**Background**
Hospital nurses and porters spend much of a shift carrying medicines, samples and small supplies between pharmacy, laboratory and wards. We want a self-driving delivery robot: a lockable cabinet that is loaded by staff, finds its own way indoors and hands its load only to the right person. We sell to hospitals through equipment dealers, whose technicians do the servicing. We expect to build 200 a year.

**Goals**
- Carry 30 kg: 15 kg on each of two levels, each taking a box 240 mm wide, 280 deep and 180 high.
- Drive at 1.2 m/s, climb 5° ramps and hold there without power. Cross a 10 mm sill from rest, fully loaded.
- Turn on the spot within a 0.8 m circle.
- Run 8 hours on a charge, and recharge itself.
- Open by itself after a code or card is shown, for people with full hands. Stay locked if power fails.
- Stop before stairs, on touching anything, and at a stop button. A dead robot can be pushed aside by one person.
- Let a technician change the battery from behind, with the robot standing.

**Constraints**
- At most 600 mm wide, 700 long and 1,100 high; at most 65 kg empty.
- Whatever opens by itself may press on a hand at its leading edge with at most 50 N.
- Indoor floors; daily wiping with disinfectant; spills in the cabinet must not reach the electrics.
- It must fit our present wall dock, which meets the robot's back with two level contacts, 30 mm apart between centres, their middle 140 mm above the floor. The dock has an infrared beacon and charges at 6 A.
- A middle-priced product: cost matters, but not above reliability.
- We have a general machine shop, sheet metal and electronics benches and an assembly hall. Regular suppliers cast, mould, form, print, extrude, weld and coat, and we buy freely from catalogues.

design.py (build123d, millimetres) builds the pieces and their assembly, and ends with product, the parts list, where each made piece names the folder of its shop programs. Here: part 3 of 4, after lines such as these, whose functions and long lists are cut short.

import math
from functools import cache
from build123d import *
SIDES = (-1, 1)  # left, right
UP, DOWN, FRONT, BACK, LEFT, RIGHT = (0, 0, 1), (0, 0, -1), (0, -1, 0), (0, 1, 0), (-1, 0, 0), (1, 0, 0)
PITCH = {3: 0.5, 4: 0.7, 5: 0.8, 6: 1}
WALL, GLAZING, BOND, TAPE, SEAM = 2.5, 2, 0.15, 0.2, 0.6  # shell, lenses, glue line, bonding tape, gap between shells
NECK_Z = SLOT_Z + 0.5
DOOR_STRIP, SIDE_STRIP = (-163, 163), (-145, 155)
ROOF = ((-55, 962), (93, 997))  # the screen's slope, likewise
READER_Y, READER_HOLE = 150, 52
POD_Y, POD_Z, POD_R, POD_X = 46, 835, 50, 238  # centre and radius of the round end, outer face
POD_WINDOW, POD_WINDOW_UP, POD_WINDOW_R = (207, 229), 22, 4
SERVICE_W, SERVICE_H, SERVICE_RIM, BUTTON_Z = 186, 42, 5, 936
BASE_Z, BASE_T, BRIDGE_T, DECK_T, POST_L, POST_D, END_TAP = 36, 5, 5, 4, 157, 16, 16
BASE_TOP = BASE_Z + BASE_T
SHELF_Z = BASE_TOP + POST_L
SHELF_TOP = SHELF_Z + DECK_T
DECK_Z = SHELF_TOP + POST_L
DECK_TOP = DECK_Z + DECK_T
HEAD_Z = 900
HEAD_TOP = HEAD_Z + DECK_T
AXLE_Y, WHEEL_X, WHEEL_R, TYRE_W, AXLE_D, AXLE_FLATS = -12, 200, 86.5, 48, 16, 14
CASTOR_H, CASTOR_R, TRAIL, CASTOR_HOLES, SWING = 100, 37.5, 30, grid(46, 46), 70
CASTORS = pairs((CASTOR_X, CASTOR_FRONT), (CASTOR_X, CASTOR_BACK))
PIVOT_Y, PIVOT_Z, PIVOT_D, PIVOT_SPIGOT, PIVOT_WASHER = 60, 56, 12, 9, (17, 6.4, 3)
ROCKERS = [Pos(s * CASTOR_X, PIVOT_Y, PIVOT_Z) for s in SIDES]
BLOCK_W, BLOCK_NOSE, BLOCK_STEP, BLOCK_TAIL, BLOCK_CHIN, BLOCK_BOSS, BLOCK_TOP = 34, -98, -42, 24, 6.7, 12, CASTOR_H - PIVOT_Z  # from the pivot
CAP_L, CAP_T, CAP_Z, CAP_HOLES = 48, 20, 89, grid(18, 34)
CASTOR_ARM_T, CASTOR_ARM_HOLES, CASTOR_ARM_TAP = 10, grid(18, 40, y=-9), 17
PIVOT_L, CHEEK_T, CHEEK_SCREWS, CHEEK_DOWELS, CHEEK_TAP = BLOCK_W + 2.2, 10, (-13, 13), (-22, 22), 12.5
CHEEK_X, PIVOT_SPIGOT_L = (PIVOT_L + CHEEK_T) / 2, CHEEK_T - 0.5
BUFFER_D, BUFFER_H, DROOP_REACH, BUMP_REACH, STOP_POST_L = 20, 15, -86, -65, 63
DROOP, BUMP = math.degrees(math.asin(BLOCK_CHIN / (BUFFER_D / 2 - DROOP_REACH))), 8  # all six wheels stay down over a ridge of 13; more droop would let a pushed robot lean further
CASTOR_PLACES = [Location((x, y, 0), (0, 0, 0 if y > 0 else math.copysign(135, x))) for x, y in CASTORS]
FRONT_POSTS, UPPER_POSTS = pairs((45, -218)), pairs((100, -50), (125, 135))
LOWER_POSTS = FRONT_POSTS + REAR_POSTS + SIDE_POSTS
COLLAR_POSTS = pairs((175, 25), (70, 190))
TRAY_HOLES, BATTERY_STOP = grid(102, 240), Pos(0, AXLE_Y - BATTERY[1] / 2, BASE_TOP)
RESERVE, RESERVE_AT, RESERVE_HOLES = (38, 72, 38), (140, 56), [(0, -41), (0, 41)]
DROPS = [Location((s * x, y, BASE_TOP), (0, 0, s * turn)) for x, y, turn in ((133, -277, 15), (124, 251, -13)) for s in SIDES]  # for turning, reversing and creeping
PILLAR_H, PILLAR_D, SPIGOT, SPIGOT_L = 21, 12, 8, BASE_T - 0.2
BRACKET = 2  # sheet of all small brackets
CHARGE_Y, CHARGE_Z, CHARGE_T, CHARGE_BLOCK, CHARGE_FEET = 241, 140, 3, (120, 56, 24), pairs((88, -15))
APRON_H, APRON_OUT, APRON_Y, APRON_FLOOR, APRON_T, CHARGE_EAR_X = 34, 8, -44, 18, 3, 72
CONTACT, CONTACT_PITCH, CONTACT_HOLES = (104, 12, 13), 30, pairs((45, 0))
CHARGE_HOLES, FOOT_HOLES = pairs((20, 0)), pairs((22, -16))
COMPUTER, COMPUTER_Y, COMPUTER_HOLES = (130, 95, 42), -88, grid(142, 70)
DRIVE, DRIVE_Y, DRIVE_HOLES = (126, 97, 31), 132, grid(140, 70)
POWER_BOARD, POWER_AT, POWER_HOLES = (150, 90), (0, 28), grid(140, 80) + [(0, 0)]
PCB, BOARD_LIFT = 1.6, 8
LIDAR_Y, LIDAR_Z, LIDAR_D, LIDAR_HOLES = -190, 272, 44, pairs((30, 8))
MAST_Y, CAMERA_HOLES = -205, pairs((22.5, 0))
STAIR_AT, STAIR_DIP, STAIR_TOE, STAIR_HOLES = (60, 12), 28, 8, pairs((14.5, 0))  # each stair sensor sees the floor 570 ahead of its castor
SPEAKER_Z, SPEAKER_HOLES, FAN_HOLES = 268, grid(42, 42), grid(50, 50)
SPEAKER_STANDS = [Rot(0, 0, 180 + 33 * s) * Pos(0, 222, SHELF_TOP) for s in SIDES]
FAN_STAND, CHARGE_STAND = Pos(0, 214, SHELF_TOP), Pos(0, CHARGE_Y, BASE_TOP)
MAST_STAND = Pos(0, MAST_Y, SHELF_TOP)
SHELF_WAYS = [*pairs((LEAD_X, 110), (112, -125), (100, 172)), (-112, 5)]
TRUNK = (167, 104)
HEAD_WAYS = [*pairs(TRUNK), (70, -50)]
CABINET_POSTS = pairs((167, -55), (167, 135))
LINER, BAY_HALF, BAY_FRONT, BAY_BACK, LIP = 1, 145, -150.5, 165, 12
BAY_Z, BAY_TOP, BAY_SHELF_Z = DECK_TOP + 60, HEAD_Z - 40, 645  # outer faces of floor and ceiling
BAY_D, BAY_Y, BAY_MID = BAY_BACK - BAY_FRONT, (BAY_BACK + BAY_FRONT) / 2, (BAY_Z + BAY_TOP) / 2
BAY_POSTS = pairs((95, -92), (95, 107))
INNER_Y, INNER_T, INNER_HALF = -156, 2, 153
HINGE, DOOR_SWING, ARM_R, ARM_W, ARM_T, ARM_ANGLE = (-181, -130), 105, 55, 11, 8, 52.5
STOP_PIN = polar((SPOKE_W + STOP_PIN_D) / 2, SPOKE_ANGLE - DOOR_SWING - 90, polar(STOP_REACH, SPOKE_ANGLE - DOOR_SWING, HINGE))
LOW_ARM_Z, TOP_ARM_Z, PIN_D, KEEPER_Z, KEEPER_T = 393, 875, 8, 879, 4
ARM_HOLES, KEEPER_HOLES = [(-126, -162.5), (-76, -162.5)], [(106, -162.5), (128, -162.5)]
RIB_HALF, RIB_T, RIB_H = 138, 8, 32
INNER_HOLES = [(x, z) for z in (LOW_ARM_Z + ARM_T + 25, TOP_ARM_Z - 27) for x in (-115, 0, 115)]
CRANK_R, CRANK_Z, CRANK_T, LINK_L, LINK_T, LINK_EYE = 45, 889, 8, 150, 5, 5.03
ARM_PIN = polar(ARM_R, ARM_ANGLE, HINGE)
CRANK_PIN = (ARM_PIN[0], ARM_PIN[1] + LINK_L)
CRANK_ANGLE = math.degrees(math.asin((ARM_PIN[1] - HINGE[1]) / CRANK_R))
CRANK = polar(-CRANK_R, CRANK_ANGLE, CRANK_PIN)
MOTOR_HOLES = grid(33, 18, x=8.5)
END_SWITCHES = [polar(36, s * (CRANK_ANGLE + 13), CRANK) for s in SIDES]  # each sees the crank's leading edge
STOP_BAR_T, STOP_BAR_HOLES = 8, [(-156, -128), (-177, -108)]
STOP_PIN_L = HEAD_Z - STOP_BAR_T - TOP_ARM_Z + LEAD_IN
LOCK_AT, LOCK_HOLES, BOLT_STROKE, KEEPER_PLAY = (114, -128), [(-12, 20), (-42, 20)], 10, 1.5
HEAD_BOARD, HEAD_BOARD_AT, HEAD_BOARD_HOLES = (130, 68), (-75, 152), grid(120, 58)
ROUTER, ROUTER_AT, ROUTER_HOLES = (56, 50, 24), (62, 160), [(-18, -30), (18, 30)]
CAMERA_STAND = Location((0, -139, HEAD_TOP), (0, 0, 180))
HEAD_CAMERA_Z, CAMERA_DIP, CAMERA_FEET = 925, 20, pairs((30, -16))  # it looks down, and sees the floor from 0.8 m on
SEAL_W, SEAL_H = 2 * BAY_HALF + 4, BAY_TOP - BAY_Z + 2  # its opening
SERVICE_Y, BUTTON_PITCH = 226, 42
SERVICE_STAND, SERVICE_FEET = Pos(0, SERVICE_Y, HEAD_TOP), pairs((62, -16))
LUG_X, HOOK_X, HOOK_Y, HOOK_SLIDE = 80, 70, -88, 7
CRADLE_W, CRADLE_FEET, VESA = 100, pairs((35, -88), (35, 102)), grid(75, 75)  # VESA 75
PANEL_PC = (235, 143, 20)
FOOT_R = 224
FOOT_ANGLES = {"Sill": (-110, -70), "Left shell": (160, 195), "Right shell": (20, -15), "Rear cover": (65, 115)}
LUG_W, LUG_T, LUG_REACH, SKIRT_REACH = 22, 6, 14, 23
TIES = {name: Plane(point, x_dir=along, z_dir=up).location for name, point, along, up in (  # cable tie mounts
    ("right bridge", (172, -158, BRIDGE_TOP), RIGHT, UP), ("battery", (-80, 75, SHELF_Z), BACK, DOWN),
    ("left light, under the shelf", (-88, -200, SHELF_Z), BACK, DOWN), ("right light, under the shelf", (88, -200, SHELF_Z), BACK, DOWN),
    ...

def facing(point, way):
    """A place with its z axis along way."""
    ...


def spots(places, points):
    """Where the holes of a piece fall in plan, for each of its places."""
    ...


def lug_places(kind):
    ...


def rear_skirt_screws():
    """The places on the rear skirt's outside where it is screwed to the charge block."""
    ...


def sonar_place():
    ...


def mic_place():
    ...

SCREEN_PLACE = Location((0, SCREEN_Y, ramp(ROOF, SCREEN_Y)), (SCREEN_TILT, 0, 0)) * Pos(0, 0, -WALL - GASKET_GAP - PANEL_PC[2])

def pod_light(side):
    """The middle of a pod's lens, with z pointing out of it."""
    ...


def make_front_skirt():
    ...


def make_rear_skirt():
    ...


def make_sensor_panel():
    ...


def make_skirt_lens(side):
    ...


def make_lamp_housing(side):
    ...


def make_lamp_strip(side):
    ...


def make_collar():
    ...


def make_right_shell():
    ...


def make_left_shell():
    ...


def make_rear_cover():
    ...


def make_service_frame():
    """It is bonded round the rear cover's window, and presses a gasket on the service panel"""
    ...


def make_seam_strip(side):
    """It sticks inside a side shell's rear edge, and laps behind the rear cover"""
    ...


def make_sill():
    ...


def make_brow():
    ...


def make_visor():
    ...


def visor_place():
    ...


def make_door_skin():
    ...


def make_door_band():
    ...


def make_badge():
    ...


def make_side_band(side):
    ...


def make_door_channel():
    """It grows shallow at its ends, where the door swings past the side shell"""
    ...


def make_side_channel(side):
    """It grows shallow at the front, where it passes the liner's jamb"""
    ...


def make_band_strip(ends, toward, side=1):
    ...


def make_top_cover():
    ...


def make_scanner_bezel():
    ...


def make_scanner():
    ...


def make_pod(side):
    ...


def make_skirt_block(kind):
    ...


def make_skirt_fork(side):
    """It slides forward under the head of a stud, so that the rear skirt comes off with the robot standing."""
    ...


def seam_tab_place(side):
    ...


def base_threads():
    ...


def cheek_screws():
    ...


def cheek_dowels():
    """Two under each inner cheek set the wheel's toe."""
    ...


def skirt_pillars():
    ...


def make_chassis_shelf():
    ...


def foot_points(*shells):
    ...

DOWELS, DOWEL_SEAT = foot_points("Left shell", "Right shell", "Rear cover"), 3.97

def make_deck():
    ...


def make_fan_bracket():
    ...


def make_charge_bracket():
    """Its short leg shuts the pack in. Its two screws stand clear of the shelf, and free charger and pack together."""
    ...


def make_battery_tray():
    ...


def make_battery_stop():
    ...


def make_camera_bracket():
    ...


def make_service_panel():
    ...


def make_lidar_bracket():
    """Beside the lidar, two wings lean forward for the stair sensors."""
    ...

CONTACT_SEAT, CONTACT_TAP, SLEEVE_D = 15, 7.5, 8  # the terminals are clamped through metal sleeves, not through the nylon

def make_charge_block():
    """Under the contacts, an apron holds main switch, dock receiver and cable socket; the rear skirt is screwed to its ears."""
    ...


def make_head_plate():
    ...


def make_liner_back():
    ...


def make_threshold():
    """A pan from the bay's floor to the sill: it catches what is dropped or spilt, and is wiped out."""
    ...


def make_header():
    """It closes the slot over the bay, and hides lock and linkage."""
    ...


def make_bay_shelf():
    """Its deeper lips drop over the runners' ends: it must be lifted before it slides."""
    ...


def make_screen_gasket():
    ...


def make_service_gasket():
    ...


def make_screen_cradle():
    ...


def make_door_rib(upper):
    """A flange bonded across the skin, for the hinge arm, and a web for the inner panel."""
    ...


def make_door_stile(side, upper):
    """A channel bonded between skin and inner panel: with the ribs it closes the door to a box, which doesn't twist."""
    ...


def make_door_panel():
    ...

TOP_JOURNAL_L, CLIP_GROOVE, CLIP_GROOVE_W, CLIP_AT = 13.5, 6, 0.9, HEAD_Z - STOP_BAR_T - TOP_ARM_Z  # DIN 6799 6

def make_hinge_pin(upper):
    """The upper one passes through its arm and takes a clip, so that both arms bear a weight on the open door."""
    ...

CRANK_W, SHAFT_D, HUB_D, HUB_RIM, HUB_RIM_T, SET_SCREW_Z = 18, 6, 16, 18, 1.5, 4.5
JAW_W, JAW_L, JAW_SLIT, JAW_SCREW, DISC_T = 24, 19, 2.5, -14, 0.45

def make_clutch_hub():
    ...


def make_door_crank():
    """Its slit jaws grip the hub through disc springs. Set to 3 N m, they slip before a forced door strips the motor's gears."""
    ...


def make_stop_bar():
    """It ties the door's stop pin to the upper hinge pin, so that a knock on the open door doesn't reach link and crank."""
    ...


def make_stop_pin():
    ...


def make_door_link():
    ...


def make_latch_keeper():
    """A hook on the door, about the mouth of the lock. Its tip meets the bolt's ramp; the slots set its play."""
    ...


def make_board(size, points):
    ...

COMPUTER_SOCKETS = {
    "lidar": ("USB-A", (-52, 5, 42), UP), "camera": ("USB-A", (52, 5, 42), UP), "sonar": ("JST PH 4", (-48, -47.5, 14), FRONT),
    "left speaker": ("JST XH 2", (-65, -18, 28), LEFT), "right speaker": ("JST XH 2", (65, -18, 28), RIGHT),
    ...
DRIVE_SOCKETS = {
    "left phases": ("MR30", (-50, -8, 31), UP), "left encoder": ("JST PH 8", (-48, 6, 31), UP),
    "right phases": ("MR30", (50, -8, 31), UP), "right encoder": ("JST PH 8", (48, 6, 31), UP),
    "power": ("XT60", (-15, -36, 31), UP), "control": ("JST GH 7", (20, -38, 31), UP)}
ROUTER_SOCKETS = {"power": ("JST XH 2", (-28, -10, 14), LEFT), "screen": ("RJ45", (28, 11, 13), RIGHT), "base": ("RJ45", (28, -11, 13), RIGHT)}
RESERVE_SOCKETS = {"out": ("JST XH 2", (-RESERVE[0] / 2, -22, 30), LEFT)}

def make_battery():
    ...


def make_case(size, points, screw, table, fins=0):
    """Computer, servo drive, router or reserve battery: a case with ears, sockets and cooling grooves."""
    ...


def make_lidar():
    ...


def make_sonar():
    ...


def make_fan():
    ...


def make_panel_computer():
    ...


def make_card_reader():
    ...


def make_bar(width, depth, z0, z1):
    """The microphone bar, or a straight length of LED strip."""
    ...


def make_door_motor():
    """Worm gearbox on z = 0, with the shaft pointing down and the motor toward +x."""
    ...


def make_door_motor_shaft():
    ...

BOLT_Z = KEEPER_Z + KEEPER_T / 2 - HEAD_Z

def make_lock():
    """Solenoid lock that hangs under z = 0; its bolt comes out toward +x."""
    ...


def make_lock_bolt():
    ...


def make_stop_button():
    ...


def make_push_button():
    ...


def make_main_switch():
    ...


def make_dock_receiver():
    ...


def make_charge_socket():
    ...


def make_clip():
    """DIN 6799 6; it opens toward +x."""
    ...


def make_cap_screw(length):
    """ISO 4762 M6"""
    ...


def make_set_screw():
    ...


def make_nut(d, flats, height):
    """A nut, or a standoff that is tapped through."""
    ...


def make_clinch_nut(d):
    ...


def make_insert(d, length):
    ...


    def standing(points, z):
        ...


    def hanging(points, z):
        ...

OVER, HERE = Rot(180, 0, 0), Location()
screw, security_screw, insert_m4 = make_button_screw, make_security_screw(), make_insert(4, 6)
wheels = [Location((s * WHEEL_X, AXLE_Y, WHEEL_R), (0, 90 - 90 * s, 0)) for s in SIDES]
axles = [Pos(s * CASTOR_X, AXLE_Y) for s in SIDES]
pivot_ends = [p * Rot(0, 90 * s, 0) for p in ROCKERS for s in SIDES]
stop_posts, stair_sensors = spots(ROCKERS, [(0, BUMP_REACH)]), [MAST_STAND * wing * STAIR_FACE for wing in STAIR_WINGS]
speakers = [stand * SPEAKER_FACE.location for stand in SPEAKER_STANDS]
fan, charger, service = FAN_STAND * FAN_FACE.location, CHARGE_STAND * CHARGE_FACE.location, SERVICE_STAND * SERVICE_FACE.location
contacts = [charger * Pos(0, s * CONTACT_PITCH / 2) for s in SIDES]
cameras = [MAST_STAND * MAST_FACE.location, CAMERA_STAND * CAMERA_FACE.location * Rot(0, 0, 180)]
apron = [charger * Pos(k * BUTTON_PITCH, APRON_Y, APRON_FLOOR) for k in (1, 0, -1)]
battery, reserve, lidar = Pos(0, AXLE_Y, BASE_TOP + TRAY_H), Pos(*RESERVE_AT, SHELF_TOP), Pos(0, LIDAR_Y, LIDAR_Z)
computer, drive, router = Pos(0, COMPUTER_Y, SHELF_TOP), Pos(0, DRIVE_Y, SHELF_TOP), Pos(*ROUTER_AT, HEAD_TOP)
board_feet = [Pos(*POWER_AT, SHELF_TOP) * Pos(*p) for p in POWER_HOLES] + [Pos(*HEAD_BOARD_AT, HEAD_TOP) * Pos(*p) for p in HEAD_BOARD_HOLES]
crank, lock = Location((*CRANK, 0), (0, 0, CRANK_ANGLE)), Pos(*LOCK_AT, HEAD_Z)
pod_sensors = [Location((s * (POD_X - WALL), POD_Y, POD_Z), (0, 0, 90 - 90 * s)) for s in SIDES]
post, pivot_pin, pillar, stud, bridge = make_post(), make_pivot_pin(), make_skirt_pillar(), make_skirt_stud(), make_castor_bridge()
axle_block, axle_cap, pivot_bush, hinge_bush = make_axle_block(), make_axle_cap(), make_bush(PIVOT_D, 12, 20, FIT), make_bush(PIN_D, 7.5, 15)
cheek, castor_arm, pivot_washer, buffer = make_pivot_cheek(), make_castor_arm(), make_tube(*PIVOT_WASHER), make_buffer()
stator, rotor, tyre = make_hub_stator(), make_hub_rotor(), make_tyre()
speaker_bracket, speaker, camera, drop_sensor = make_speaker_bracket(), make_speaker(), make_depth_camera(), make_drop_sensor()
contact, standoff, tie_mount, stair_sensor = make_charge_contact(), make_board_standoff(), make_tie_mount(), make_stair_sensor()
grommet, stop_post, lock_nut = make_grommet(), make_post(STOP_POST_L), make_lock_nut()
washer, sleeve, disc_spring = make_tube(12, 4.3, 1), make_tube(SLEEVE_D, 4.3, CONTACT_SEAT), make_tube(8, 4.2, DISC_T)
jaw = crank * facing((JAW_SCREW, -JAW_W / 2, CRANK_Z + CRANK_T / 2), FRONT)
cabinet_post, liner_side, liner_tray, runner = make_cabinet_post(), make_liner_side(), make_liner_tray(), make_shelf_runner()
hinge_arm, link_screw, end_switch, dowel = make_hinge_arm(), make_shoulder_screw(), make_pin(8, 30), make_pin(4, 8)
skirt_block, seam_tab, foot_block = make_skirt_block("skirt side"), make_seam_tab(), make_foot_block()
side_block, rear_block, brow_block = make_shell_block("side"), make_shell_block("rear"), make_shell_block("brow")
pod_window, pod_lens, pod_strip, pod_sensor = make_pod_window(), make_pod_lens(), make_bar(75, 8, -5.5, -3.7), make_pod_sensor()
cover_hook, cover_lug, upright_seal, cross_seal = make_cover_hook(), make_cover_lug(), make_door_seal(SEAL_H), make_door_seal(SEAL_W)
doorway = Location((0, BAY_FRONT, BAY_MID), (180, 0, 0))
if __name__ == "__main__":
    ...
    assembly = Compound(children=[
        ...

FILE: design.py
        *[p * screw(6, 16) for p in hanging(LOWER_POSTS, BASE_Z) + standing(LOWER_POSTS, SHELF_TOP)],  # Post screw
        *[p * screw(6, 16) for p in hanging(UPPER_POSTS, SHELF_Z) + standing(UPPER_POSTS, DECK_TOP) + standing(stop_posts, SHELF_TOP)],  # Post screw
        *[p * buffer for p in standing(base_threads()[6], BASE_TOP)],  # Droop stop
        *[p * buffer for p in hanging(stop_posts, SHELF_Z - STOP_POST_L)],  # Bump stop
        *[p * dowel for p in standing(cheek_dowels(), BASE_Z)],  # Cheek dowel
        *[p * Pos(s * CHEEK_X, 0) * cheek for p in ROCKERS for s in SIDES],  # Pivot cheek
        *[p * screw(5, 16) for p in hanging(cheek_screws(), BASE_Z)],  # Cheek screw
        *[p * Pos(0, 0, -PIVOT_L / 2) * pivot_pin for p in pivot_ends[1::2]],  # Pivot pin
        *[p * Pos(0, 0, PIVOT_L / 2 + CHEEK_T) * pivot_washer for p in pivot_ends],  # Pivot washer
        *[p * Pos(0, 0, PIVOT_L / 2 + CHEEK_T + PIVOT_WASHER[2]) * screw(6, 16) for p in pivot_ends],  # Pivot screw
        *[p * axle_block for p in ROCKERS],  # Axle block
        *[p * Pos(0, 0, BLOCK_W / 2) * pivot_bush for p in pivot_ends],  # Pivot bush
        *[p * Pos(0, 0, BLOCK_TOP) * castor_arm for p in ROCKERS],  # Castor arm
        *[p * make_cap_screw(25) for p in standing(spots(ROCKERS, CASTOR_ARM_HOLES), CASTOR_H + CASTOR_ARM_T)],  # Castor arm screw
        *[p * Pos(0, 0, CAP_Z) * axle_cap for p in axles],  # Axle cap
        *[p * make_cap_screw(35) for p in standing(spots(axles, CAP_HOLES), CAP_Z + CAP_T)],  # Cap screw
        *[p * stator for p in wheels],  # Hub stator
        *[p * rotor for p in wheels],  # Hub rotor
        *[p * tyre for p in wheels],  # Tyre
        Pos(0, AXLE_Y, BASE_TOP) * make_battery_tray(),  # Battery tray-1
        BATTERY_STOP * make_battery_stop(),  # Battery stop-1
        *[p * screw(4, 6) for p in standing(spots([battery], TRAY_HOLES) + spots([BATTERY_STOP], FOOT_HOLES), BASE_TOP + BRACKET)],  # Tray screw
        battery * make_battery(),  # Battery-1
        *[p * drop_sensor for p in DROPS],  # Drop sensor
        *[p * screw(3, 6) for p in standing(base_threads()[3], BASE_TOP + 2)],  # Drop sensor screw
        CHARGE_STAND * make_charge_bracket(),  # Charge bracket-1
        *[CHARGE_STAND * p * screw(5, 8) for p in standing(CHARGE_FEET, CHARGE_T)],  # Battery screw
        charger * make_charge_block(),  # Charge block-1
        *[charger * p * insert_m4 for p in hanging(CHARGE_HOLES, 0)],  # Charge block insert
        *[charger * p * screw(4, 8) for p in hanging(CHARGE_HOLES, -CHARGE_T)],  # Charge block screw
        *[p * Pos(0, 0, CONTACT_SEAT) * contact for p in contacts],  # Charge contact
        *[p * q * sleeve for p in contacts for q in standing(CONTACT_HOLES, 0)],  # Contact sleeve
        *[p * q * washer for p in contacts for q in hanging(CONTACT_HOLES, 0)],  # Contact washer
        *[p * q * screw(4, 22) for p in contacts for q in hanging(CONTACT_HOLES, -1)],  # Contact screw
        apron[0] * make_main_switch(),  # Main switch-1
        apron[1] * make_dock_receiver(),  # Dock receiver-1
        apron[2] * make_charge_socket(),  # Charge socket-1
        *[p * Pos(0, 0, -APRON_T - 3) * make_nut(16, 19, 3) for p in apron],  # Apron nut
        Pos(0, 0, SHELF_Z) * make_chassis_shelf(),  # Chassis shelf-1
        *[p * grommet for p in standing(SHELF_WAYS, SHELF_Z)],  # Shelf grommet
        MAST_STAND * make_lidar_bracket(),  # Lidar bracket-1
        *[p * speaker_bracket for p in SPEAKER_STANDS],  # Speaker bracket
        FAN_STAND * make_fan_bracket(),  # Fan bracket-1
        *[p * q * screw(4, 6) for p in (MAST_STAND, *SPEAKER_STANDS, FAN_STAND) for q in standing(FOOT_HOLES, BRACKET)],  # Bracket screw
        *[lidar * p * make_clinch_nut(3) for p in hanging(LIDAR_HOLES, -BRACKET)],  # Lidar nut
        *[p * q * make_clinch_nut(3) for p in speakers for q in hanging(SPEAKER_HOLES, -BRACKET)],  # Speaker nut
        *[fan * p * make_clinch_nut(4) for p in hanging(FAN_HOLES, -BRACKET)],  # Fan nut
        lidar * make_lidar(),  # Lidar-1
        *[lidar * p * screw(3, 6) for p in standing(LIDAR_HOLES, 2)],  # Lidar screw
        *[p * q * make_clinch_nut(3) for p in stair_sensors for q in hanging(STAIR_HOLES, -BRACKET)],  # Stair sensor nut
        *[p * stair_sensor for p in stair_sensors],  # Stair sensor
        *[p * q * screw(3, 6) for p in stair_sensors for q in standing(STAIR_HOLES, 2)],  # Stair sensor screw
        reserve * make_case(RESERVE, RESERVE_HOLES, 3, RESERVE_SOCKETS),  # Reserve battery-1
        *[reserve * p * screw(3, 6) for p in standing(RESERVE_HOLES, 2)],  # Reserve screw
        *[p * camera for p in cameras],  # Depth camera
        *[p * q * screw(3, 6) for p in cameras for q in hanging(CAMERA_HOLES, -BRACKET)],  # Camera screw
        *[p * speaker for p in speakers],  # Speaker
        *[p * q * screw(3, 6) for p in speakers for q in standing(SPEAKER_HOLES, 2)],  # Speaker screw
        fan * make_fan(),  # Fan-1
        *[fan * p * screw(4, 20) for p in standing(FAN_HOLES, 15)],  # Fan screw
        computer * make_case(COMPUTER, COMPUTER_HOLES, 4, COMPUTER_SOCKETS, fins=10),  # Navigation computer-1
        drive * make_case(DRIVE, DRIVE_HOLES, 4, DRIVE_SOCKETS),  # Servo drive-1
        *[p * screw(4, 6) for p in standing(spots([computer], COMPUTER_HOLES) + spots([drive], DRIVE_HOLES), SHELF_TOP + 2)],  # Case screw
        *[p * standoff for p in board_feet],  # Board standoff
        Pos(*POWER_AT, SHELF_TOP + BOARD_LIFT) * make_board(POWER_BOARD, POWER_HOLES),  # Power board-1
        Pos(*HEAD_BOARD_AT, HEAD_TOP + BOARD_LIFT) * make_board(HEAD_BOARD, HEAD_BOARD_HOLES),  # Head board-1
        *[p * Pos(0, 0, BOARD_LIFT + PCB) * screw(3, 6) for p in board_feet],  # Board screw
        HERE * make_collar(),  # Collar-1
        *[p * make_nut(4, 7, 40) for p in hanging(COLLAR_POSTS, DECK_Z)],  # Collar standoff
        *[p * screw(4, 10) for p in hanging(COLLAR_POSTS, NECK_Z) + standing(COLLAR_POSTS, DECK_TOP)],  # Collar screw
        Pos(0, 0, DECK_Z) * make_deck(),  # Deck-1
        *[p * grommet for p in standing([TRUNK], DECK_Z) + standing(HEAD_WAYS, HEAD_Z)],  # Deck grommet
        *[p * dowel for p in standing(DOWELS, DECK_Z)],  # Shell dowel
        *[p * cabinet_post for p in standing(CABINET_POSTS, DECK_TOP)],  # Cabinet post
        *[p * screw(5, 16) for p in hanging(CABINET_POSTS, DECK_Z) + standing(CABINET_POSTS, HEAD_TOP)],  # Frame screw
        Pos(*HINGE, DECK_TOP) * make_hinge_pin(False),  # Lower hinge pin-1
        Pos(*HINGE, DECK_Z) * OVER * screw(5, 10),  # Lower pin screw-1
        Pos(*HINGE, HEAD_Z - STOP_BAR_T) * OVER * make_hinge_pin(True),  # Upper hinge pin-1
        Pos(*HINGE, TOP_ARM_Z - CLIP_GROOVE_W) * make_clip(),  # Hinge clip-1
        Pos(*HINGE, HEAD_TOP) * screw(5, 18),  # Upper pin screw-1
        Pos(0, 0, HEAD_Z - STOP_BAR_T) * make_stop_bar(),  # Stop bar-1
        *[p * screw(4, 10) for p in standing(STOP_BAR_HOLES, HEAD_TOP)],  # Stop bar screw
        Pos(*STOP_PIN, HEAD_Z - STOP_BAR_T - STOP_PIN_L) * make_stop_pin(),  # Stop pin-1
        Pos(*STOP_PIN, HEAD_TOP) * make_cap_screw(25),  # Stop pin screw-1
        *[Location((s * BAY_HALF, 0, BAY_MID), (0, 90 - 90 * s, 0)) * liner_side for s in SIDES],  # Liner side
        Pos(0, BAY_BACK, BAY_MID) * make_liner_back(),  # Liner back-1
        *[Location((0, BAY_Y, z), (0, turn, 0)) * liner_tray for z, turn in ((BAY_Z, 0), (BAY_TOP, 180))],  # Liner tray
        HERE * make_threshold(),  # Threshold-1
        Location((0, BAY_FRONT + 2 * LINER, BAY_TOP), (90, 0, 0)) * make_header(),  # Header-1
        *[Location((s * BAY_HALF, BAY_Y, BAY_SHELF_Z + LINER - LIP), (0, 0, 90 - 90 * s)) * runner for s in SIDES],  # Shelf runner
        Pos(0, BAY_Y, BAY_SHELF_Z) * make_bay_shelf(),  # Bay shelf-1
        *[p * make_nut(4, 7, 60) for p in standing(BAY_POSTS, DECK_TOP)],  # Floor standoff
        *[p * make_nut(4, 7, 40) for p in standing(BAY_POSTS, BAY_TOP)],  # Ceiling standoff
        *[p * screw(4, 10) for z0, z1 in ((DECK_Z, BAY_Z + LINER), (BAY_TOP - LINER, HEAD_TOP)) for p in hanging(BAY_POSTS, z0) + standing(BAY_POSTS, z1)],  # Liner screw
        *[doorway * Rot(0, turn, 0) * Pos(SEAL_W / 2, 0) * upright_seal for turn in (180, 0)],  # Upright door seal
        *[doorway * Rot(0, turn, 0) * Pos(SEAL_H / 2, 0) * cross_seal for turn in (270, 90)],  # Cross door seal
        HERE * make_door_skin(),  # Door skin-1
        HERE * make_door_band(),  # Door band-1
        HERE * make_badge(),  # Badge-1
        HERE * make_door_channel(),  # Door light channel-1
        HERE * make_band_strip(DOOR_STRIP, FRONT),  # Door LED strip-1
        HERE * make_door_rib(False),  # Lower door rib-1
        HERE * make_door_rib(True),  # Upper door rib-1

        HERE * make_door_stile(-1, False),  # Lower left stile-1
        HERE * make_door_stile(1, False),  # Lower right stile-1
        HERE * make_door_stile(-1, True),  # Upper left stile-1
        HERE * make_door_stile(1, True),  # Upper right stile-1
        *[p * insert_m4 for p in standing(KEEPER_HOLES, KEEPER_Z)],  # Rib insert
        *[p * Rot(0, 0, 90) * make_nut(4, 7, 3.2) for p in standing(ARM_HOLES, LOW_ARM_Z + ARM_T + RIB_T) + hanging(ARM_HOLES, TOP_ARM_Z - RIB_T)],  # Rib nut
        *[p * screw(4, 20) for p in hanging(ARM_HOLES, LOW_ARM_Z) + standing(ARM_HOLES, TOP_ARM_Z + ARM_T)],  # Rib screw
        *[p * screw(4, 10) for p in standing(KEEPER_HOLES, KEEPER_Z + KEEPER_T)],  # Keeper screw
        Location((0, INNER_Y + INNER_T, BAY_MID), (90, 0, 0)) * make_door_panel(),  # Door panel-1
        *[facing((x, INNER_Y, z), BACK) * make_insert(3, 4) for x, z in INNER_HOLES],  # Door panel insert
        *[facing((x, INNER_Y + INNER_T, z), BACK) * screw(3, 6) for x, z in INNER_HOLES],  # Door panel screw
        *[Pos(*HINGE, z) * hinge_arm for z in (LOW_ARM_Z, TOP_ARM_Z)],  # Hinge arm
        *[p * hinge_bush for p in hanging([HINGE], LOW_ARM_Z) + standing([HINGE], TOP_ARM_Z + ARM_T)],  # Hinge bush
        Pos(*LOCK_AT, KEEPER_Z) * make_latch_keeper(),  # Latch keeper-1
        Pos(0, 0, HEAD_Z) * make_head_plate(),  # Head plate-1
        Pos(*CRANK, HEAD_TOP) * make_door_motor(),  # Door motor-1
        crank * Pos(0, 0, HEAD_TOP) * make_door_motor_shaft(),  # Door motor shaft-1
        *[Pos(*CRANK) * p * screw(3, 8) for p in hanging(MOTOR_HOLES, HEAD_Z)],  # Door motor screw
        crank * Pos(0, 0, CRANK_Z) * make_door_crank(),  # Door crank-1
        crank * Pos(0, 0, CRANK_Z) * make_clutch_hub(),  # Clutch hub-1
        crank * facing((0, -7.5, CRANK_Z + SET_SCREW_Z), FRONT) * make_set_screw(),  # Crank set screw-1
        *[jaw * Pos(0, 0, k * DISC_T) * disc_spring for k in (0, 1)],  # Clutch disc spring
        jaw * Pos(0, 0, 2 * DISC_T) * screw(4, 20),  # Clutch screw-1
        Pos(*ARM_PIN, CRANK_Z - LINK_T - 0.5) * make_door_link(),  # Door link-1
        *[p * link_screw for p in standing([ARM_PIN], CRANK_Z) + hanging([CRANK_PIN], TOP_ARM_Z + ARM_T)],  # Link screw
        *[p * end_switch for p in standing(END_SWITCHES, CRANK_Z + CRANK_T + 1)],  # End switch
        *[p * make_nut(8, 13, 4) for p in standing(END_SWITCHES, HEAD_TOP)],  # End switch nut
        lock * make_lock(),  # Solenoid lock-1
        lock * make_lock_bolt(),  # Lock bolt-1
        *[lock * p * screw(3, 6) for p in hanging(LOCK_HOLES, -2)],  # Lock screw
        CAMERA_STAND * make_camera_bracket(),  # Camera bracket-1
        SERVICE_STAND * make_service_panel(),  # Service panel-1
        service * make_service_gasket(),  # Service gasket-1
        service * make_stop_button(),  # Stop button-1
        service * Pos(BUTTON_PITCH, 0) * make_push_button(),  # Power button-1
        service * Pos(-BUTTON_PITCH, 0) * make_push_button(),  # Release button-1
        *[service * Pos(k * BUTTON_PITCH, 0, -BRACKET - 3) * make_nut(16, 19, 3) for k in (-1, 0, 1)],  # Button nut
        Pos(0, 0, HEAD_TOP) * make_screen_cradle(),  # Screen cradle-1
        SCREEN_PLACE * make_panel_computer(),  # Touch screen-1
        *[SCREEN_PLACE * p * screw(4, 8) for p in hanging(VESA, -BRACKET)],  # Screen screw
        SCREEN_PLACE * Pos(0, 0, PANEL_PC[2]) * make_screen_gasket(),  # Screen gasket-1
        *[p * screw(4, 6) for p in standing(spots([CAMERA_STAND], CAMERA_FEET) + spots([SERVICE_STAND], SERVICE_FEET) + CRADLE_FEET, HEAD_TOP + BRACKET)],  # Head screw
        router * make_case(ROUTER, ROUTER_HOLES, 3, ROUTER_SOCKETS),  # Router-1
        *[router * p * screw(3, 6) for p in standing(ROUTER_HOLES, 2)],  # Router screw
        *[p * tie_mount for p in TIES.values()],  # Tie mount
        HERE * make_front_skirt(),  # Front skirt-1
        HERE * make_rear_skirt(),  # Rear skirt-1
        *[seam_tab_place(s) * seam_tab for s in SIDES],  # Seam tab
        *[p * skirt_block for p in lug_places("skirt side")[:2]],  # Skirt side block
        lug_places("skirt front")[0] * make_skirt_block("skirt front"),  # Skirt front block-1
        HERE * make_skirt_fork(-1),  # Left skirt fork-1
        HERE * make_skirt_fork(1),  # Right skirt fork-1
        *[p * insert_m4 for p in hanging(skirt_pillars(), BASE_TOP + PILLAR_H) + [q * Pos(0, 0, -WALL - 0.1) for q in rear_skirt_screws()]],  # Skirt insert
        *[p * screw(4, 35) for p in hanging(skirt_pillars(), BASE_Z - 1)],  # Skirt screw
        *[p * Pos(0, 0, 1) * screw(4, 10) for p in rear_skirt_screws()],  # Rear skirt screw
        *[p * washer for p in hanging(skirt_pillars(), BASE_Z) + rear_skirt_screws()],  # Skirt washer
        HERE * make_sensor_panel(),  # Sensor panel-1
        sonar_place() * make_sonar(),  # Ultrasonic sensor-1
        HERE * make_skirt_lens(-1),  # Left skirt lens-1
        HERE * make_skirt_lens(1),  # Right skirt lens-1
        HERE * make_lamp_housing(-1),  # Left lamp housing-1
        HERE * make_lamp_housing(1),  # Right lamp housing-1
        HERE * make_lamp_strip(-1),  # Left skirt LED strip-1
        HERE * make_lamp_strip(1),  # Right skirt LED strip-1
        HERE * make_sill(),  # Sill-1
        HERE * make_brow(),  # Brow-1
        visor_place() * make_visor(),  # Visor-1
        HERE * make_left_shell(),  # Left shell-1
        HERE * make_right_shell(),  # Right shell-1
        HERE * make_rear_cover(),  # Rear cover-1
        HERE * make_service_frame(),  # Service frame-1
        HERE * make_seam_strip(-1),  # Left seam strip-1
        HERE * make_seam_strip(1),  # Right seam strip-1
        *[Rot(0, 0, a) * Pos(FOOT_R, 0, DECK_TOP) * foot_block for angles in FOOT_ANGLES.values() for a in angles],  # Foot block
        *[p * screw(4, 10) for p in standing(foot_points("Sill"), DECK_TOP + LUG_T)],  # Sill screw
        *[p * side_block for p in lug_places("side")],  # Side block
        *[p * rear_block for p in lug_places("rear")],  # Rear block
        *[p * brow_block for p in lug_places("brow")],  # Brow block
        *[p * Pos(0, 0, LUG_T) * screw(4, 10) for kind in ("side", "rear", "brow") for p in lug_places(kind)],  # Shell screw
        HERE * make_side_band(-1),  # Left band-1
        HERE * make_side_band(1),  # Right band-1
        HERE * make_side_channel(-1),  # Left light channel-1
        HERE * make_side_channel(1),  # Right light channel-1
        HERE * make_band_strip(SIDE_STRIP, RIGHT, -1),  # Left band LED strip-1
        HERE * make_band_strip(SIDE_STRIP, RIGHT, 1),  # Right band LED strip-1
        HERE * make_pod(-1),  # Left pod-1
        HERE * make_pod(1),  # Right pod-1
        *[Pos(s * sum(POD_WINDOW) / 2, POD_Y, POD_Z) * pod_window for s in SIDES],  # Pod window
        *[pod_light(s) * pod_lens for s in SIDES],  # Pod lens
        *[pod_light(s) * pod_strip for s in SIDES],  # Pod LED strip
        *[p * pod_sensor for p in pod_sensors],  # Pod sensor
        HERE * make_top_cover(),  # Top cover-1
        *[Pos(s * HOOK_X, HOOK_Y, HEAD_Z) * cover_hook for s in SIDES],  # Cover hook
        *[Pos(s * LUG_X, SERVICE_Y - BRACKET, BUTTON_Z) * cover_lug for s in SIDES],  # Cover lug
        *[facing((s * LUG_X, SERVICE_Y - BRACKET, BUTTON_Z), BACK) * insert_m4 for s in SIDES],  # Cover insert
        *[facing((s * LUG_X, SERVICE_Y, BUTTON_Z), BACK) * security_screw for s in SIDES],  # Cover screw
        HERE * make_scanner_bezel(),  # Scanner bezel-1
        HERE * make_scanner(),  # Code scanner-1
        Pos(0, READER_Y, ROOF[1][1] + BOND) * make_card_reader(),  # Card reader-1
        mic_place() * make_bar(116, 12, -6, 0),  # Microphone bar-1
    ])

    def copies(name, last, first=1):
        return [f"{name}-{k}" for k in range(first, last + 1)]

    def made(material, finish, *names):
        return {name: {"folder": name.lower().replace(" ", "_"), "material": material, "finish": finish} for name in names}

    def standard(size, *names):
        return {name: {"bought": size} for name in names}

    def unit(sold_as, material, finish, grams, **more):
        return {"bought": sold_as, "material": material, "finish": finish, "grams": grams, **more}

    def threads(d, z0, z1, points=((0, 0),), male=False, pitch=None):
        return [{"male": male, "d": d, "pitch": pitch or PITCH[d], "from": [x, y, z0], "to": [x, y, z1]} for x, y in points]

    def led_strip(length):
        return unit(f"LED strip 24 V 10 W/m, constant current to 30 V, 8 mm, ice blue, self-adhesive, {length} mm", "polyimide", "white plastic", length // 25)

    def put(names, way=None, travel=60):
        step = {"put": [names] if isinstance(names, str) else names}
        return {**step, "from": tuple(way), "travel": travel} if way else step

    def guided(name, *path):
        return {"put": [name], "path": path}

    def group(name, *steps):
        return {"group": name, "steps": steps}

    WHITE, OPAL, DARK = "#e4e4e8 paint", "#a8e2ff plastic", "#111216 plastic"
    HUB_MOTOR = "servo hub motor 6.5 inch, 24 V, 6 A, 6 N m, 18 N m peak, 4096-count encoder, spring brake of 10 N m, IP65"
    CASTOR = "swivel castor, top plate 60 x 60, 75 x 25 polyurethane, sealed bearings, 60 kg"
    DOOR_MOTOR = "self-locking worm gear motor 24 V, 10 rpm, 1 N m, 0.65 A stalled, 6 mm D shaft"
    LOCK = "solenoid lock 24 V 12 W, spring-out bolt, stroke 10, with bolt switch"
    HANDS = (("left", "Left", -1, 1), ("right", "Right", 1, 2))
    STILES = [f"{level} {side} stile" for level in ("Lower", "Upper") for side in ("left", "right")]

    pieces = {
        **made("ABS V0", WHITE, "Front skirt", "Rear skirt", "Collar", "Left shell", "Right shell", "Rear cover", "Sill", "Brow", "Door skin"),
        **made("ABS V0", "#4b4952 paint", "Top cover"),
        **made("ABS", "white plastic", "Seam tab"),
        **made("acrylic", DARK, "Sensor panel", "Visor", "Pod window"),  # black, but clear to infrared
        **made("acrylic", OPAL, "Door band", "Left band", "Right band", "Pod lens"),
        **made("PA12", WHITE, "Left pod", "Right pod"),
        **made("PA12", "white plastic", "Left lamp housing", "Right lamp housing", "Door light channel", "Left light channel", "Right light channel",
               "Lower door rib", "Upper door rib", "Skirt side block", "Skirt front block", "Left skirt fork", "Right skirt fork", "Foot block", "Side block",
               "Rear block", "Brow block", "Cover hook", "Cover lug", "Service frame", *STILES),
        **made("PA12", DARK, "Scanner bezel", "Charge block"),
        **made("resin", OPAL, "Left skirt lens", "Right skirt lens"),
        **made("resin", "#0d1a3c plastic", "Badge"),
        **made("rubber EPDM", "black rubber", "Bumper"),
        **made("foam", "dark grey foam", "Upright door seal", "Cross door seal", "Screen gasket", "Service gasket"),
        **made("mild steel S235", "black paint", "Base plate", "Chassis shelf", "Castor bridge"),
        **made("steel DC01", "zinc steel", "Lidar bracket", "Speaker bracket", "Fan bracket", "Charge bracket", "Camera bracket", "Screen cradle", "Battery stop"),
        **made("steel DC01", "light grey paint", "Service panel"),
        **made("aluminium 6061-T6", "aluminium", "Deck", "Head plate", "Chassis post", "Stop post", "Skirt pillar", "Skirt stud", "Axle block", "Axle cap",
               "Pivot cheek", "Castor arm", "Door crank"),
        **made("aluminium 5052-H32", "aluminium", "Battery tray", "Door panel"),
        **made("aluminium 7075-T6", "aluminium", "Hinge arm", "Stop bar"),
        **made("aluminium 6063-T6", "aluminium", "Cabinet post"),
        **made("hardened shaft steel", "ground steel", "Pivot pin", "Stop pin"),
        **made("stainless steel 303", "stainless steel", "Lower hinge pin", "Upper hinge pin"),
        **made("stainless steel 304", "stainless steel", "Liner side", "Liner back", "Liner tray", "Threshold", "Header", "Shelf runner", "Bay shelf", "Latch keeper"),
        **made("brass C360", "nickel", "Charge contact"),
        **made("brass C360", "brass", "Clutch hub"),
        **made("acetal (POM)", "black plastic", "Door link"),
        **made("FR4", "green", "Power board", "Head board"),
        # Screws that go into metal have a locking patch on their thread
        **standard("ISO7380 M3x6", "Drop sensor screw", "Lidar screw", "Camera screw", "Speaker screw", "Board screw", "Door panel screw", "Lock screw", "Router screw",
                   "Stair sensor screw", "Reserve screw"),
        **standard("ISO7380 M3x8", "Door motor screw"),
        **standard("ISO7380 M4x6", "Bracket screw", "Tray screw", "Case screw", "Head screw"),
        **standard("ISO7380 M4x8", "Charge block screw", "Screen screw"),
        **standard("ISO7380 M4x10", "Collar screw", "Liner screw", "Sill screw", "Shell screw", "Keeper screw", "Stop bar screw", "Rear skirt screw"),
        **standard("ISO7380 M4x20", "Fan screw", "Clutch screw", "Rib screw"),
        **standard("ISO7380 M4x22", "Contact screw"),
        **standard("ISO7380 M4x35", "Skirt screw"),
        **standard("ISO7380 M5x8", "Battery screw"),
        **standard("ISO7380 M5x10", "Bridge screw", "Lower pin screw"),
        **standard("ISO7380 M5x16", "Frame screw", "Cheek screw"),
        **standard("ISO7380 M5x18", "Upper pin screw"),
        **standard("ISO7380 M6x16", "Castor screw", "Post screw", "Pivot screw"),
        **standard("ISO7380 M6x20", "Rear castor screw"),
        **standard("ISO4762 M6x35", "Cap screw"),
        **standard("ISO4762 M6x25", "Castor arm screw", "Stop pin screw"),
        **standard("ISO4026 M4x5", "Crank set screw"),
        **standard("ISO2338 4x8", "Shell dowel", "Cheek dowel"),
        **standard("ISO7040 M6", "Castor nut"),
        **standard("ISO4032 M4", "Rib nut"),
        **standard("DIN6799 6", "Hinge clip"),
        **standard("ISO4035 M8x1", "End switch nut"),
        **standard("INSERT M4x6", "Charge block insert", "Rib insert", "Skirt insert", "Cover insert"),
        **standard("INSERT M3x4", "Door panel insert"),
        **standard("CLINCH M3", "Lidar nut", "Speaker nut", "Stair sensor nut"),
        **standard("CLINCH M4", "Fan nut"),
        "Cover screw": unit("security button screw M4 x 8, pin in hexagon", "stainless steel", "stainless steel", 1.2, threads=threads(4, 0, -8, male=True)),
        **{name: unit("large washer ISO 7093 M4", "steel", "zinc steel", 0.8) for name in ("Skirt washer", "Contact washer")},
        "Pivot washer": unit("thick washer DIN 7349 M6, 17 x 3", "steel", "zinc steel", 4.6),
        "Contact sleeve": unit("aluminium round spacer M4 x 15, plain, outside 8", "aluminium", "aluminium", 1.45),
        "Clutch disc spring": unit("disc spring DIN 2093 A, 8 x 4.2 x 0.4, 210 N", "spring steel", "blackened steel", 0.11, flexible=True),
        "Link screw": unit("shoulder bolt, ground shoulder 5 x 6, thread M4 x 8", "steel", "blackened steel", 3.4, threads=threads(4, -8, -14, male=True)),
        **{name: unit("panel nut M16 x 1", "brass", "nickel", 3, threads=threads(16, 0, 3, pitch=1)) for name in ("Button nut", "Apron nut")},
        "Board standoff": unit("hexagon standoff M3 x 8, male-female, stud 4", "brass", "brass", 1.6, threads=threads(3, 0, -DECK_T, male=True) + threads(3, BOARD_LIFT, 2)),
        "Collar standoff": unit("hexagon standoff M4 x 40, female-female", "brass", "brass", 10, threads=threads(4, 0, 40)),
        "Ceiling standoff": unit("hexagon standoff M4 x 40, female-female", "brass", "brass", 10, threads=threads(4, 0, 40)),
        "Floor standoff": unit("hexagon standoff M4 x 60, female-female", "brass", "brass", 15, threads=threads(4, 0, 60)),
        "Pivot bush": unit("flanged plain bush 12 x 14 x 12, flange 20, plastic", "acetal (POM)", "#d8c878 plastic", 0.9),
        **{name: unit("rubber buffer 20 x 15 with a steel stud M6 x 10", "rubber", "black rubber", 11, threads=threads(6, 0, -10, male=True)) for name in ("Droop stop", "Bump stop")},
        "Hinge bush": unit("flanged plain bush 8 x 10 x 7.5, flange 15, plastic", "acetal (POM)", "#d8c878 plastic", 0.45),
        **{name: unit("rubber grommet for a 30 mm hole, 4 mm panel", "rubber", "black rubber", 3) for name in ("Shelf grommet", "Deck grommet")},
        "Tie mount": unit("self-adhesive cable tie mount 13 x 13", "PA6", "white plastic", 0.3),
        **{f"{Side} seam strip": unit("self-adhesive EPDM sealing tape 18 x 2, 600 long", "rubber EPDM", "black rubber", 24) for _, Side, _, _ in HANDS},
        "Hub stator": unit(HUB_MOTOR, "steel", "steel", 2250),
        "Hub rotor": unit(HUB_MOTOR, "aluminium", "dark grey paint", 1450),
        "Tyre": unit(HUB_MOTOR, "rubber", "black rubber", 450),
        "Castor plate": unit(CASTOR, "steel", "zinc steel", 125),
        "Castor fork": unit(CASTOR, "steel", "zinc steel", 185),
        "Castor wheel": unit(CASTOR, "polyurethane", "grey", 87),
        "Door motor": unit(DOOR_MOTOR, "zinc alloy", "zinc alloy", 140, threads=threads(3, 0, 5, MOTOR_HOLES)),
        "Door motor shaft": unit(DOOR_MOTOR, "steel", "steel", 16),
        "Solenoid lock": unit(LOCK, "steel", "zinc steel", 125),
        "Lock bolt": unit(LOCK, "steel", "nickel", 17),
        "End switch": unit("inductive proximity switch M8 x 1, 2 mm on all metals, 10 to 30 V, NPN", "brass", "nickel", 12, threads=threads(8, 0, 30, male=True, pitch=1)),
        "Battery": unit("LiFePO4 battery pack 25.6 V 30 Ah with protection board (BMS), 40 A, thermistor, CAN charge gauge and on/off input", "steel", "#27559c paint", 7000),
        "Reserve battery": unit("lithium primary battery pack 24 V 1.5 Ah (8 x CR123A) in a case, with 1 A PTC protection", "ABS", "#27559c plastic", 165),
        "Servo drive": unit("two-channel hub servo drive 24 V, 15 A, 30 A peak, CAN, stop input, forward and reverse limit inputs, brake output", "aluminium", "black paint", 430),
        "Navigation computer": unit("fanless robot computer 24 V 25 W, input 9 to 36 V, with IMU, CAN, I/O and audio amplifier", "aluminium", "grey paint", 750),
        "Router": unit("Wi-Fi and 4G router 12 V 4 W", "ABS", "dark grey plastic", 90),
        "Touch screen": unit("9 inch touch panel computer 12 V 12 W, VESA 75", "glass", "#93a5a6 plastic", 620, threads=threads(4, 0, 8, VESA)),
        "Lidar": unit("2D lidar 270 degrees, 25 m, USB 5 V 2.5 W", "PC", "#17302f plastic", 150),
        "Depth camera": unit("infrared depth camera, USB 5 V 2 W", "aluminium", "dark grey paint", 70, threads=threads(3, 0, 6, CAMERA_HOLES)),
        "Pod sensor": unit("miniature scanning range sensor 5 V 1 W, UART", "PC", "black plastic", 42),
        "Ultrasonic sensor": unit("ultrasonic range sensor 5 V, for a 20 mm hole", "ABS", "#26272b plastic", 10),
        "Drop sensor": unit("infrared distance sensor 5 V, 2 to 15 cm", "ABS", "black plastic", 5),
        "Stair sensor": unit("time-of-flight distance sensor 12 V 0.4 W, 0.1 to 2 m, 100 Hz, switch output", "ABS", "black plastic", 6),
        **{name: unit(f"ribbon switch 12 x 3.5, 24 V, {length} long, with 8k2 end resistor", "rubber", "yellow plastic", length // 18)
           for name, length in (("Ribbon switch", 780), ("Rear ribbon switch", 1100))},
        "Code scanner": unit("QR code scanner module with lit window, USB 5 V 1 W", "glass", "#fbfbff plastic", 60),
        "Card reader": unit("round NFC card reader, USB 5 V 0.5 W", "ABS", "#2e2d33 plastic", 30),
        "Microphone bar": unit("linear microphone array with waterproof membranes, USB 5 V 0.3 W", "ABS", "black plastic", 12),
        "Speaker": unit("2 inch speech loudspeaker, 4 ohm, 5 W", "steel", "black paint", 120),
        "Fan": unit("axial fan 60 x 60 x 15, 12 V 1.6 W, 28 m3/h", "PBT", "black plastic", 35),
        "Stop button": unit("compact emergency stop switch for a 16 mm hole, 2 NC, 24 V 3 A", "PC", "red plastic", 22, threads=threads(16, 0, -14, male=True, pitch=1)),
        "Power button": unit("latching metal push switch for a 16 mm hole, 36 V 5 A", "stainless steel", "stainless steel", 16, threads=threads(16, 0, -14, male=True, pitch=1)),
        "Release button": unit("momentary metal push switch for a 16 mm hole, 24 V 3 A", "stainless steel", "stainless steel", 16, threads=threads(16, 0, -14, male=True, pitch=1)),
        "Main switch": unit("key switch for a 16 mm hole, 36 V 1 A", "zinc alloy", "chrome", 20, threads=threads(16, 0, -14, male=True, pitch=1)),
        "Dock receiver": unit("infrared docking receiver 5 V, for a 16 mm hole", "PC", DARK, 5, threads=threads(16, 0, -10, male=True, pitch=1)),
        "Charge socket": unit("round panel socket for a 16 mm hole, 2 pins, 125 V 7 A", "zinc alloy", "nickel", 10, threads=threads(16, 0, -8, male=True, pitch=1)),
        "Door LED strip": led_strip(325), "Left band LED strip": led_strip(300), "Right band LED strip": led_strip(300),
        "Left skirt LED strip": led_strip(100), "Right skirt LED strip": led_strip(100), "Pod LED strip": led_strip(75),
    }

    # Blocks, ribs, lenses and pods are bonded in jigs with structural adhesive. Strips, gaskets, sensors and tie mounts stick by
    # their own tape, and peel off to be changed; that is listed as glue too
    stiles = [f"{name}-1" for name in STILES]
    bonded = {
        "Base plate-1": ["Bumper-1"],
        "Bumper-1": ["Ribbon switch-1", "Rear ribbon switch-1"],
        "Front skirt-1": ["Sensor panel-1", "Left skirt lens-1", "Right skirt lens-1", "Left lamp housing-1", "Right lamp housing-1",
                          "Skirt front block-1", *copies("Skirt side block", 2)],
        "Rear skirt-1": ["Left skirt fork-1", "Right skirt fork-1", *copies("Seam tab", 2)],
        "Sensor panel-1": ["Ultrasonic sensor-1"],
        "Door skin-1": ["Door band-1", "Door light channel-1", "Lower door rib-1", "Upper door rib-1", *stiles],
        "Door panel-1": ["Lower door rib-1", "Upper door rib-1", *stiles],
        "Door band-1": ["Badge-1"],
        "Door light channel-1": ["Door LED strip-1"],
        **{lower: [upper] for lower, upper in zip(stiles[:2], stiles[2:])},
        **{f"Liner side-{n}": [f"Upright door seal-{n}"] for n in (1, 2)},
        **{f"Liner tray-{n}": [f"Cross door seal-{n}"] for n in (1, 2)},
        "Service panel-1": ["Service gasket-1"],
        "Touch screen-1": ["Screen gasket-1"],
        "Sill-1": copies("Foot block", 2),
        "Brow-1": ["Visor-1", *copies("Brow block", 2)],
        "Rear cover-1": ["Service frame-1", *copies("Foot block", 8, 7), *copies("Rear block", 2)],
        "Top cover-1": ["Scanner bezel-1", "Card reader-1", "Microphone bar-1", *copies("Cover hook", 2), *copies("Cover lug", 2)],
        "Scanner bezel-1": ["Code scanner-1"],
    }
    for _, Side, s, n in HANDS:
        bonded[f"{Side} shell-1"] = [f"{Side} band-1", f"{Side} light channel-1", f"{Side} pod-1", f"{Side} seam strip-1",
                                     *copies("Foot block", 2 * n + 2, 2 * n + 1), *copies("Side block", 2 * n, 2 * n - 1)]
        bonded[f"{Side} pod-1"] = [f"Pod {name}-{n}" for name in ("window", "lens", "LED strip", "sensor")]
        bonded[f"{Side} light channel-1"] = [f"{Side} band LED strip-1"]
        bonded[f"{Side} lamp housing-1"] = [f"{Side} skirt LED strip-1"]
    skirt_blocks = [*copies("Skirt side block", 2), "Skirt front block-1"]
    pressed = {  # the knurled inserts are melted in, and the clinch nuts swaged; both are listed as pressed
        "Base plate-1": copies("Skirt pillar", 3) + copies("Skirt stud", 2) + copies("Cheek dowel", 4),
        "Deck-1": copies("Shell dowel", 6),
        "Charge block-1": copies("Charge block insert", 2) + copies("Skirt insert", 5, 4),
        "Lidar bracket-1": copies("Lidar nut", 2) + copies("Stair sensor nut", 4),
        "Fan bracket-1": copies("Fan nut", 4),
        **{f"Speaker bracket-{n}": copies("Speaker nut", 4 * n, 4 * n - 3) for n in (1, 2)},
        "Lower door rib-1": copies("Door panel insert", 3),
        "Upper door rib-1": copies("Rib insert", 2) + copies("Door panel insert", 6, 4),
        **{block: [f"Skirt insert-{k}"] for k, block in enumerate(skirt_blocks, 1)},
        **{f"Cover lug-{n}": [f"Cover insert-{n}"] for n in (1, 2)},
        **{f"Hinge arm-{n}": [f"Hinge bush-{n}"] for n in (1, 2)},
        **{f"Axle block-{n}": copies("Pivot bush", 2 * n, 2 * n - 1) for n in (1, 2)},
    }
    spot_welded = {  # seams, open corners and the threshold's rim are then filled with silicone, which isn't drawn
        "Liner back-1": copies("Liner side", 2) + copies("Liner tray", 2),
        "Liner tray-1": ["Threshold-1"],
        "Liner tray-2": ["Header-1"],
        **{f"Liner side-{n}": [f"Shelf runner-{n}", *copies("Liner tray", 2)] for n in (1, 2)},
    }
    joins = [[b, a, how] for how, table in (("glue", bonded), ("press", pressed), ("weld", spot_welded)) for a, others in table.items() for b in others]
    joins += [["Bay shelf-1", runner, "rests"] for runner in copies("Shelf runner", 2)]
    joins += [["Door crank-1", "Clutch hub-1", "clamp"]]  # it slips only when the door is forced, so it has no joint of its own
    tie_hosts = (["Castor bridge-2"] + ["Chassis shelf-1"] * 10 + ["Head plate-1"] * 7 + ["Liner side-1"] * 2
                 + ["Chassis shelf-1", "Castor bridge-1", "Chassis shelf-1", "Charge bracket-1"])
    joins += [[f"Tie mount-{k}", host, "glue"] for k, host in enumerate(tie_hosts, 1)]

    bodies = {
        "chassis": ["Base plate-1"],
        "door": ["Door skin-1", "Door band-1", "Badge-1", "Door light channel-1", "Door LED strip-1", "Lower door rib-1", "Upper door rib-1", "Door panel-1",
                 "Latch keeper-1", "Link screw-1", *copies("Rib insert", 2), *copies("Rib nut", 4), *copies("Rib screw", 4), *copies("Keeper screw", 2), *copies("Door panel insert", 6),
                 *copies("Door panel screw", 6), *copies("Hinge arm", 2), *copies("Hinge bush", 2), *stiles],
        "crank": ["Door motor shaft-1", "Clutch hub-1", "Crank set screw-1", "Door crank-1", "Clutch screw-1", *copies("Clutch disc spring", 2), "Link screw-2"],
        "link": ["Door link-1"],
        "bolt": ["Lock bolt-1"],
    }
    unlocked = {"latch": BOLT_STROKE}
    joints = [
        {"name": "latch", "type": "slide", "on": "chassis", "moves": "bolt", "at": (*LOCK_AT, HEAD_Z + BOLT_Z), "axis": LEFT, "range": [0, BOLT_STROKE]},
        {"name": "door", "type": "hinge", "on": "chassis", "moves": "door", "at": (*HINGE, TOP_ARM_Z), "axis": DOWN, "range": [0, DOOR_SWING], "after": unlocked},
        {"name": "door crank", "type": "hinge", "on": "chassis", "moves": "crank", "at": (*CRANK, HEAD_TOP), "axis": DOWN, "range": [0, 2 * CRANK_ANGLE], "after": unlocked},
        {"name": "door link", "type": "hinge", "on": "crank", "moves": "link", "at": (*CRANK_PIN, CRANK_Z - 3), "axis": UP, "range": [0, 2 * CRANK_ANGLE], "after": unlocked},
    ]
    drives = [
        {"joint": "door crank", "by": ["Door motor-1", "Door motor shaft-1"], "rated": 1, "peak": 2, "speed": 48, "brake": True},  # the self-locking worm is its brake
        {"joint": "latch", "by": ["Solenoid lock-1", "Lock bolt-1"], "rated": 3, "peak": 5, "speed": 100},  # it pulls while the motor holds the door shut
    ]
    stops = [{"joint": "door", "at": DOOR_SWING, "between": ["Hinge arm-2", "Stop pin-1"]}]
    for side, _, s, n in HANDS:
        bodies[f"{side} rocker"] = [*[f"{name}-{n}" for name in ("Axle block", "Axle cap", "Hub stator", "Castor arm")], f"Castor plate-{2 * n}",
                                    *pressed[f"Axle block-{n}"], *copies("Castor nut", 8 * n, 8 * n - 3),
                                    *[copy for name in ("Cap screw", "Castor arm screw", "Rear castor screw") for copy in copies(name, 4 * n, 4 * n - 3)]]
        bodies[f"{side} wheel"] = [f"Hub rotor-{n}", f"Tyre-{n}"]
        joints += [
            {"name": f"{side} suspension", "type": "hinge", "on": "chassis", "moves": f"{side} rocker", "at": ROCKERS[n - 1].position, "axis": LEFT,
             "range": [-DROOP, BUMP]},
            {"name": f"{side} wheel", "type": "hinge", "on": f"{side} rocker", "moves": f"{side} wheel", "at": (s * WHEEL_X, AXLE_Y, WHEEL_R), "axis": RIGHT}]
        stops += [{"joint": f"{side} suspension", "at": BUMP, "between": [f"Axle cap-{n}", f"Bump stop-{n}"]},
                  {"joint": f"{side} suspension", "at": -DROOP, "between": [f"Axle block-{n}", f"Droop stop-{n}"]}]
        drives.append({"joint": f"{side} wheel", "by": [f"Hub stator-{n}", f"Hub rotor-{n}"], "rated": 6, "peak": 18, "speed": 960, "brake": True})
    for k, ((x, y), carrier) in enumerate(zip(CASTORS, ("chassis", "left rocker", "chassis", "right rocker")), 1):
        bodies[f"castor fork {k}"], bodies[f"castor wheel {k}"] = [f"Castor fork-{k}"], [f"Castor wheel-{k}"]
        joints += [{"name": f"castor swivel {k}", "type": "hinge", "on": carrier, "moves": f"castor fork {k}", "at": (x, y, CASTOR_H - 10), "axis": UP},
                   {"name": f"castor roll {k}", "type": "hinge", "on": f"castor fork {k}", "moves": f"castor wheel {k}", "at": (x, y + TRAIL, CASTOR_R), "axis": RIGHT}]

    # Order of assembly: base
    def castor(k, carrier, screws):
        nuts = [guided(f"Castor nut-{4 * k - 3 + i}", (3 * (x - CASTORS[k - 1][0]), 3 * (y - CASTORS[k - 1][1]), 0))
                for i, (x, y) in enumerate(spots([CASTOR_PLACES[k - 1]], [(x, y / 2) for x, y in CASTOR_HOLES]))]
        return group(f"castor {k}", put(carrier), put([f"Castor {name}-{k}" for name in ("plate", "fork", "wheel")], DOWN, 110), *nuts, put(screws, UP))

    order = [put("Base plate-1"), put(pressed["Base plate-1"], UP), put("Bumper-1", UP), put(bonded["Bumper-1"], DOWN), put(copies("Droop stop", 2), UP)]
    for side, _, s, n in HANDS:
        def both_ends(*names):
            return [put(f"{name}-{2 * n - k}", way) for name in names for k, way in ((1, LEFT), (0, RIGHT))]

        def four(name):
            return copies(name, 4 * n, 4 * n - 3)
        order += [castor(2 * n - 1, f"Castor bridge-{n}", four("Castor screw")), put(f"@castor {2 * n - 1}", UP, 150), put(four("Bridge screw"), UP, 100),
                  group(f"{side} wheel unit", put(f"Axle block-{n}"), *both_ends("Pivot bush"), put(f"Pivot pin-{n}", RIGHT),
                        *both_ends("Pivot cheek", "Pivot washer", "Pivot screw"),
                        castor(2 * n, f"Castor arm-{n}", four("Rear castor screw")), put(f"@castor {2 * n}", UP, 130), put(four("Castor arm screw"), UP),
                        put([f"Hub stator-{n}", f"Hub rotor-{n}", f"Tyre-{n}"], UP, 130), put(f"Axle cap-{n}", UP, 110), put(four("Cap screw"), UP, 110)),
                  put(f"@{side} wheel unit", UP, 220), put(four("Cheek screw"), DOWN, 80)]
    order += [
        put(["Tie mount-1", "Tie mount-22", *copies("Drop sensor", 4)], UP, 100), put(copies("Drop sensor screw", 8), UP, 100),
        put(["Battery tray-1", "Battery stop-1"], UP, 150), put(copies("Tray screw", 6), UP, 150),
        put(copies("Chassis post", 2) + copies("Chassis post", 12, 7), UP, 150), put(copies("Post screw", 8), DOWN, 130), put("Battery-1", BACK, 520),
        group("electronics shelf", put("Chassis shelf-1"), put(copies("Shelf grommet", len(SHELF_WAYS)), UP),
              put(copies("Stop post", 2), DOWN), put(copies("Post screw", 26, 25), UP), put(copies("Bump stop", 2), DOWN),
              group("mast", put("Lidar bracket-1"), put(copies("Lidar nut", 2), DOWN, 80),
                    *[put(copies("Stair sensor nut", 2 * n, 2 * n - 1), -Plane(place).z_dir) for n, place in enumerate(stair_sensors, 1)]),
              put(copies("Tie mount", 4, 2), DOWN), put([*copies("Tie mount", 11, 5), "Tie mount-21", "Tie mount-23"], UP), put("@mast", UP, 110),
              *[step for name, face in zip(("Fan bracket-1", *copies("Speaker bracket", 2)), (fan, *speakers))
                for step in (group(f"{name} with nuts", put(name), put(pressed[name], -Plane(face).z_dir, 80)), put(f"@{name} with nuts", UP, 110))],
              put(copies("Bracket screw", 8), UP, 120), put("Reserve battery-1", UP, 110), put(copies("Reserve screw", 2), UP, 110),
              put("Lidar-1", UP), put(copies("Lidar screw", 2), UP, 90),
              *[step for n, place in enumerate(speakers, 1)
                for step in (put(f"Speaker-{n}", Plane(place).z_dir), put(copies("Speaker screw", 4 * n, 4 * n - 3), Plane(place).z_dir))],
              put("Fan-1", BACK), put(copies("Fan screw", 4), BACK),
              put(copies("Board standoff", 5), UP, 160), put("Power board-1", UP, 160), put(copies("Board screw", 5), UP, 160),
              put(["Navigation computer-1", "Servo drive-1"], UP, 160), put(copies("Case screw", 8), UP, 160),
              put(copies("Chassis post", 6, 3), UP, 160), put(copies("Post screw", 20, 17), DOWN)),
        put("@electronics shelf", UP, 100), put(copies("Post screw", 16, 9), UP, 180),
        group("charger", put("Charge block-1"), put(copies("Charge block insert", 2), FRONT),
              *[put(f"Skirt insert-{k}", Plane(place).z_dir) for k, place in enumerate(rear_skirt_screws(), 4)],
              put(["Main switch-1", "Dock receiver-1", "Charge socket-1", *copies("Charge contact", 2)], BACK), put(copies("Apron nut", 3), FRONT),
              *[put(copies(f"Contact {name}", 4), FRONT) for name in ("sleeve", "washer", "screw")],
              put("Charge bracket-1", FRONT), put(["Tie mount-24", *copies("Charge block screw", 2)], FRONT, 110)),
        guided("@charger", (0, 16, 0), (0, 0, PILLAR_H + 2), (0, 130, 0)), put(copies("Battery screw", 2), UP, 330),
        *[put(names, Plane(place).z_dir) for n, place in enumerate(stair_sensors, 1) for names in (f"Stair sensor-{n}", copies("Stair sensor screw", 2 * n, 2 * n - 1))],
        put("Depth camera-1", FRONT), put(copies("Camera screw", 2), BACK),
        # Cabinet frame and bay
        group("deck", put("Deck-1"), put(copies("Shell dowel", 6), UP), put("Deck grommet-1", UP),
              put(["Lower hinge pin-1", *copies("Cabinet post", 4), *copies("Floor standoff", 4)], UP),
              put(["Lower pin screw-1", *copies("Frame screw", 4), *copies("Liner screw", 4)], DOWN),
              put(copies("Collar standoff", 4), DOWN), put(copies("Collar screw", 8, 5), UP, 560), put("Collar-1", DOWN, 80), put(copies("Collar screw", 4), DOWN)),
        put("@deck", UP, 80), put(copies("Post screw", 24, 21), UP, 560),
        group("sill", put("Sill-1"), put(copies("Foot block", 2), BACK)), guided("@sill", (0, 0, 10), (0, -120, 0)), put(copies("Sill screw", 2), UP, 560),
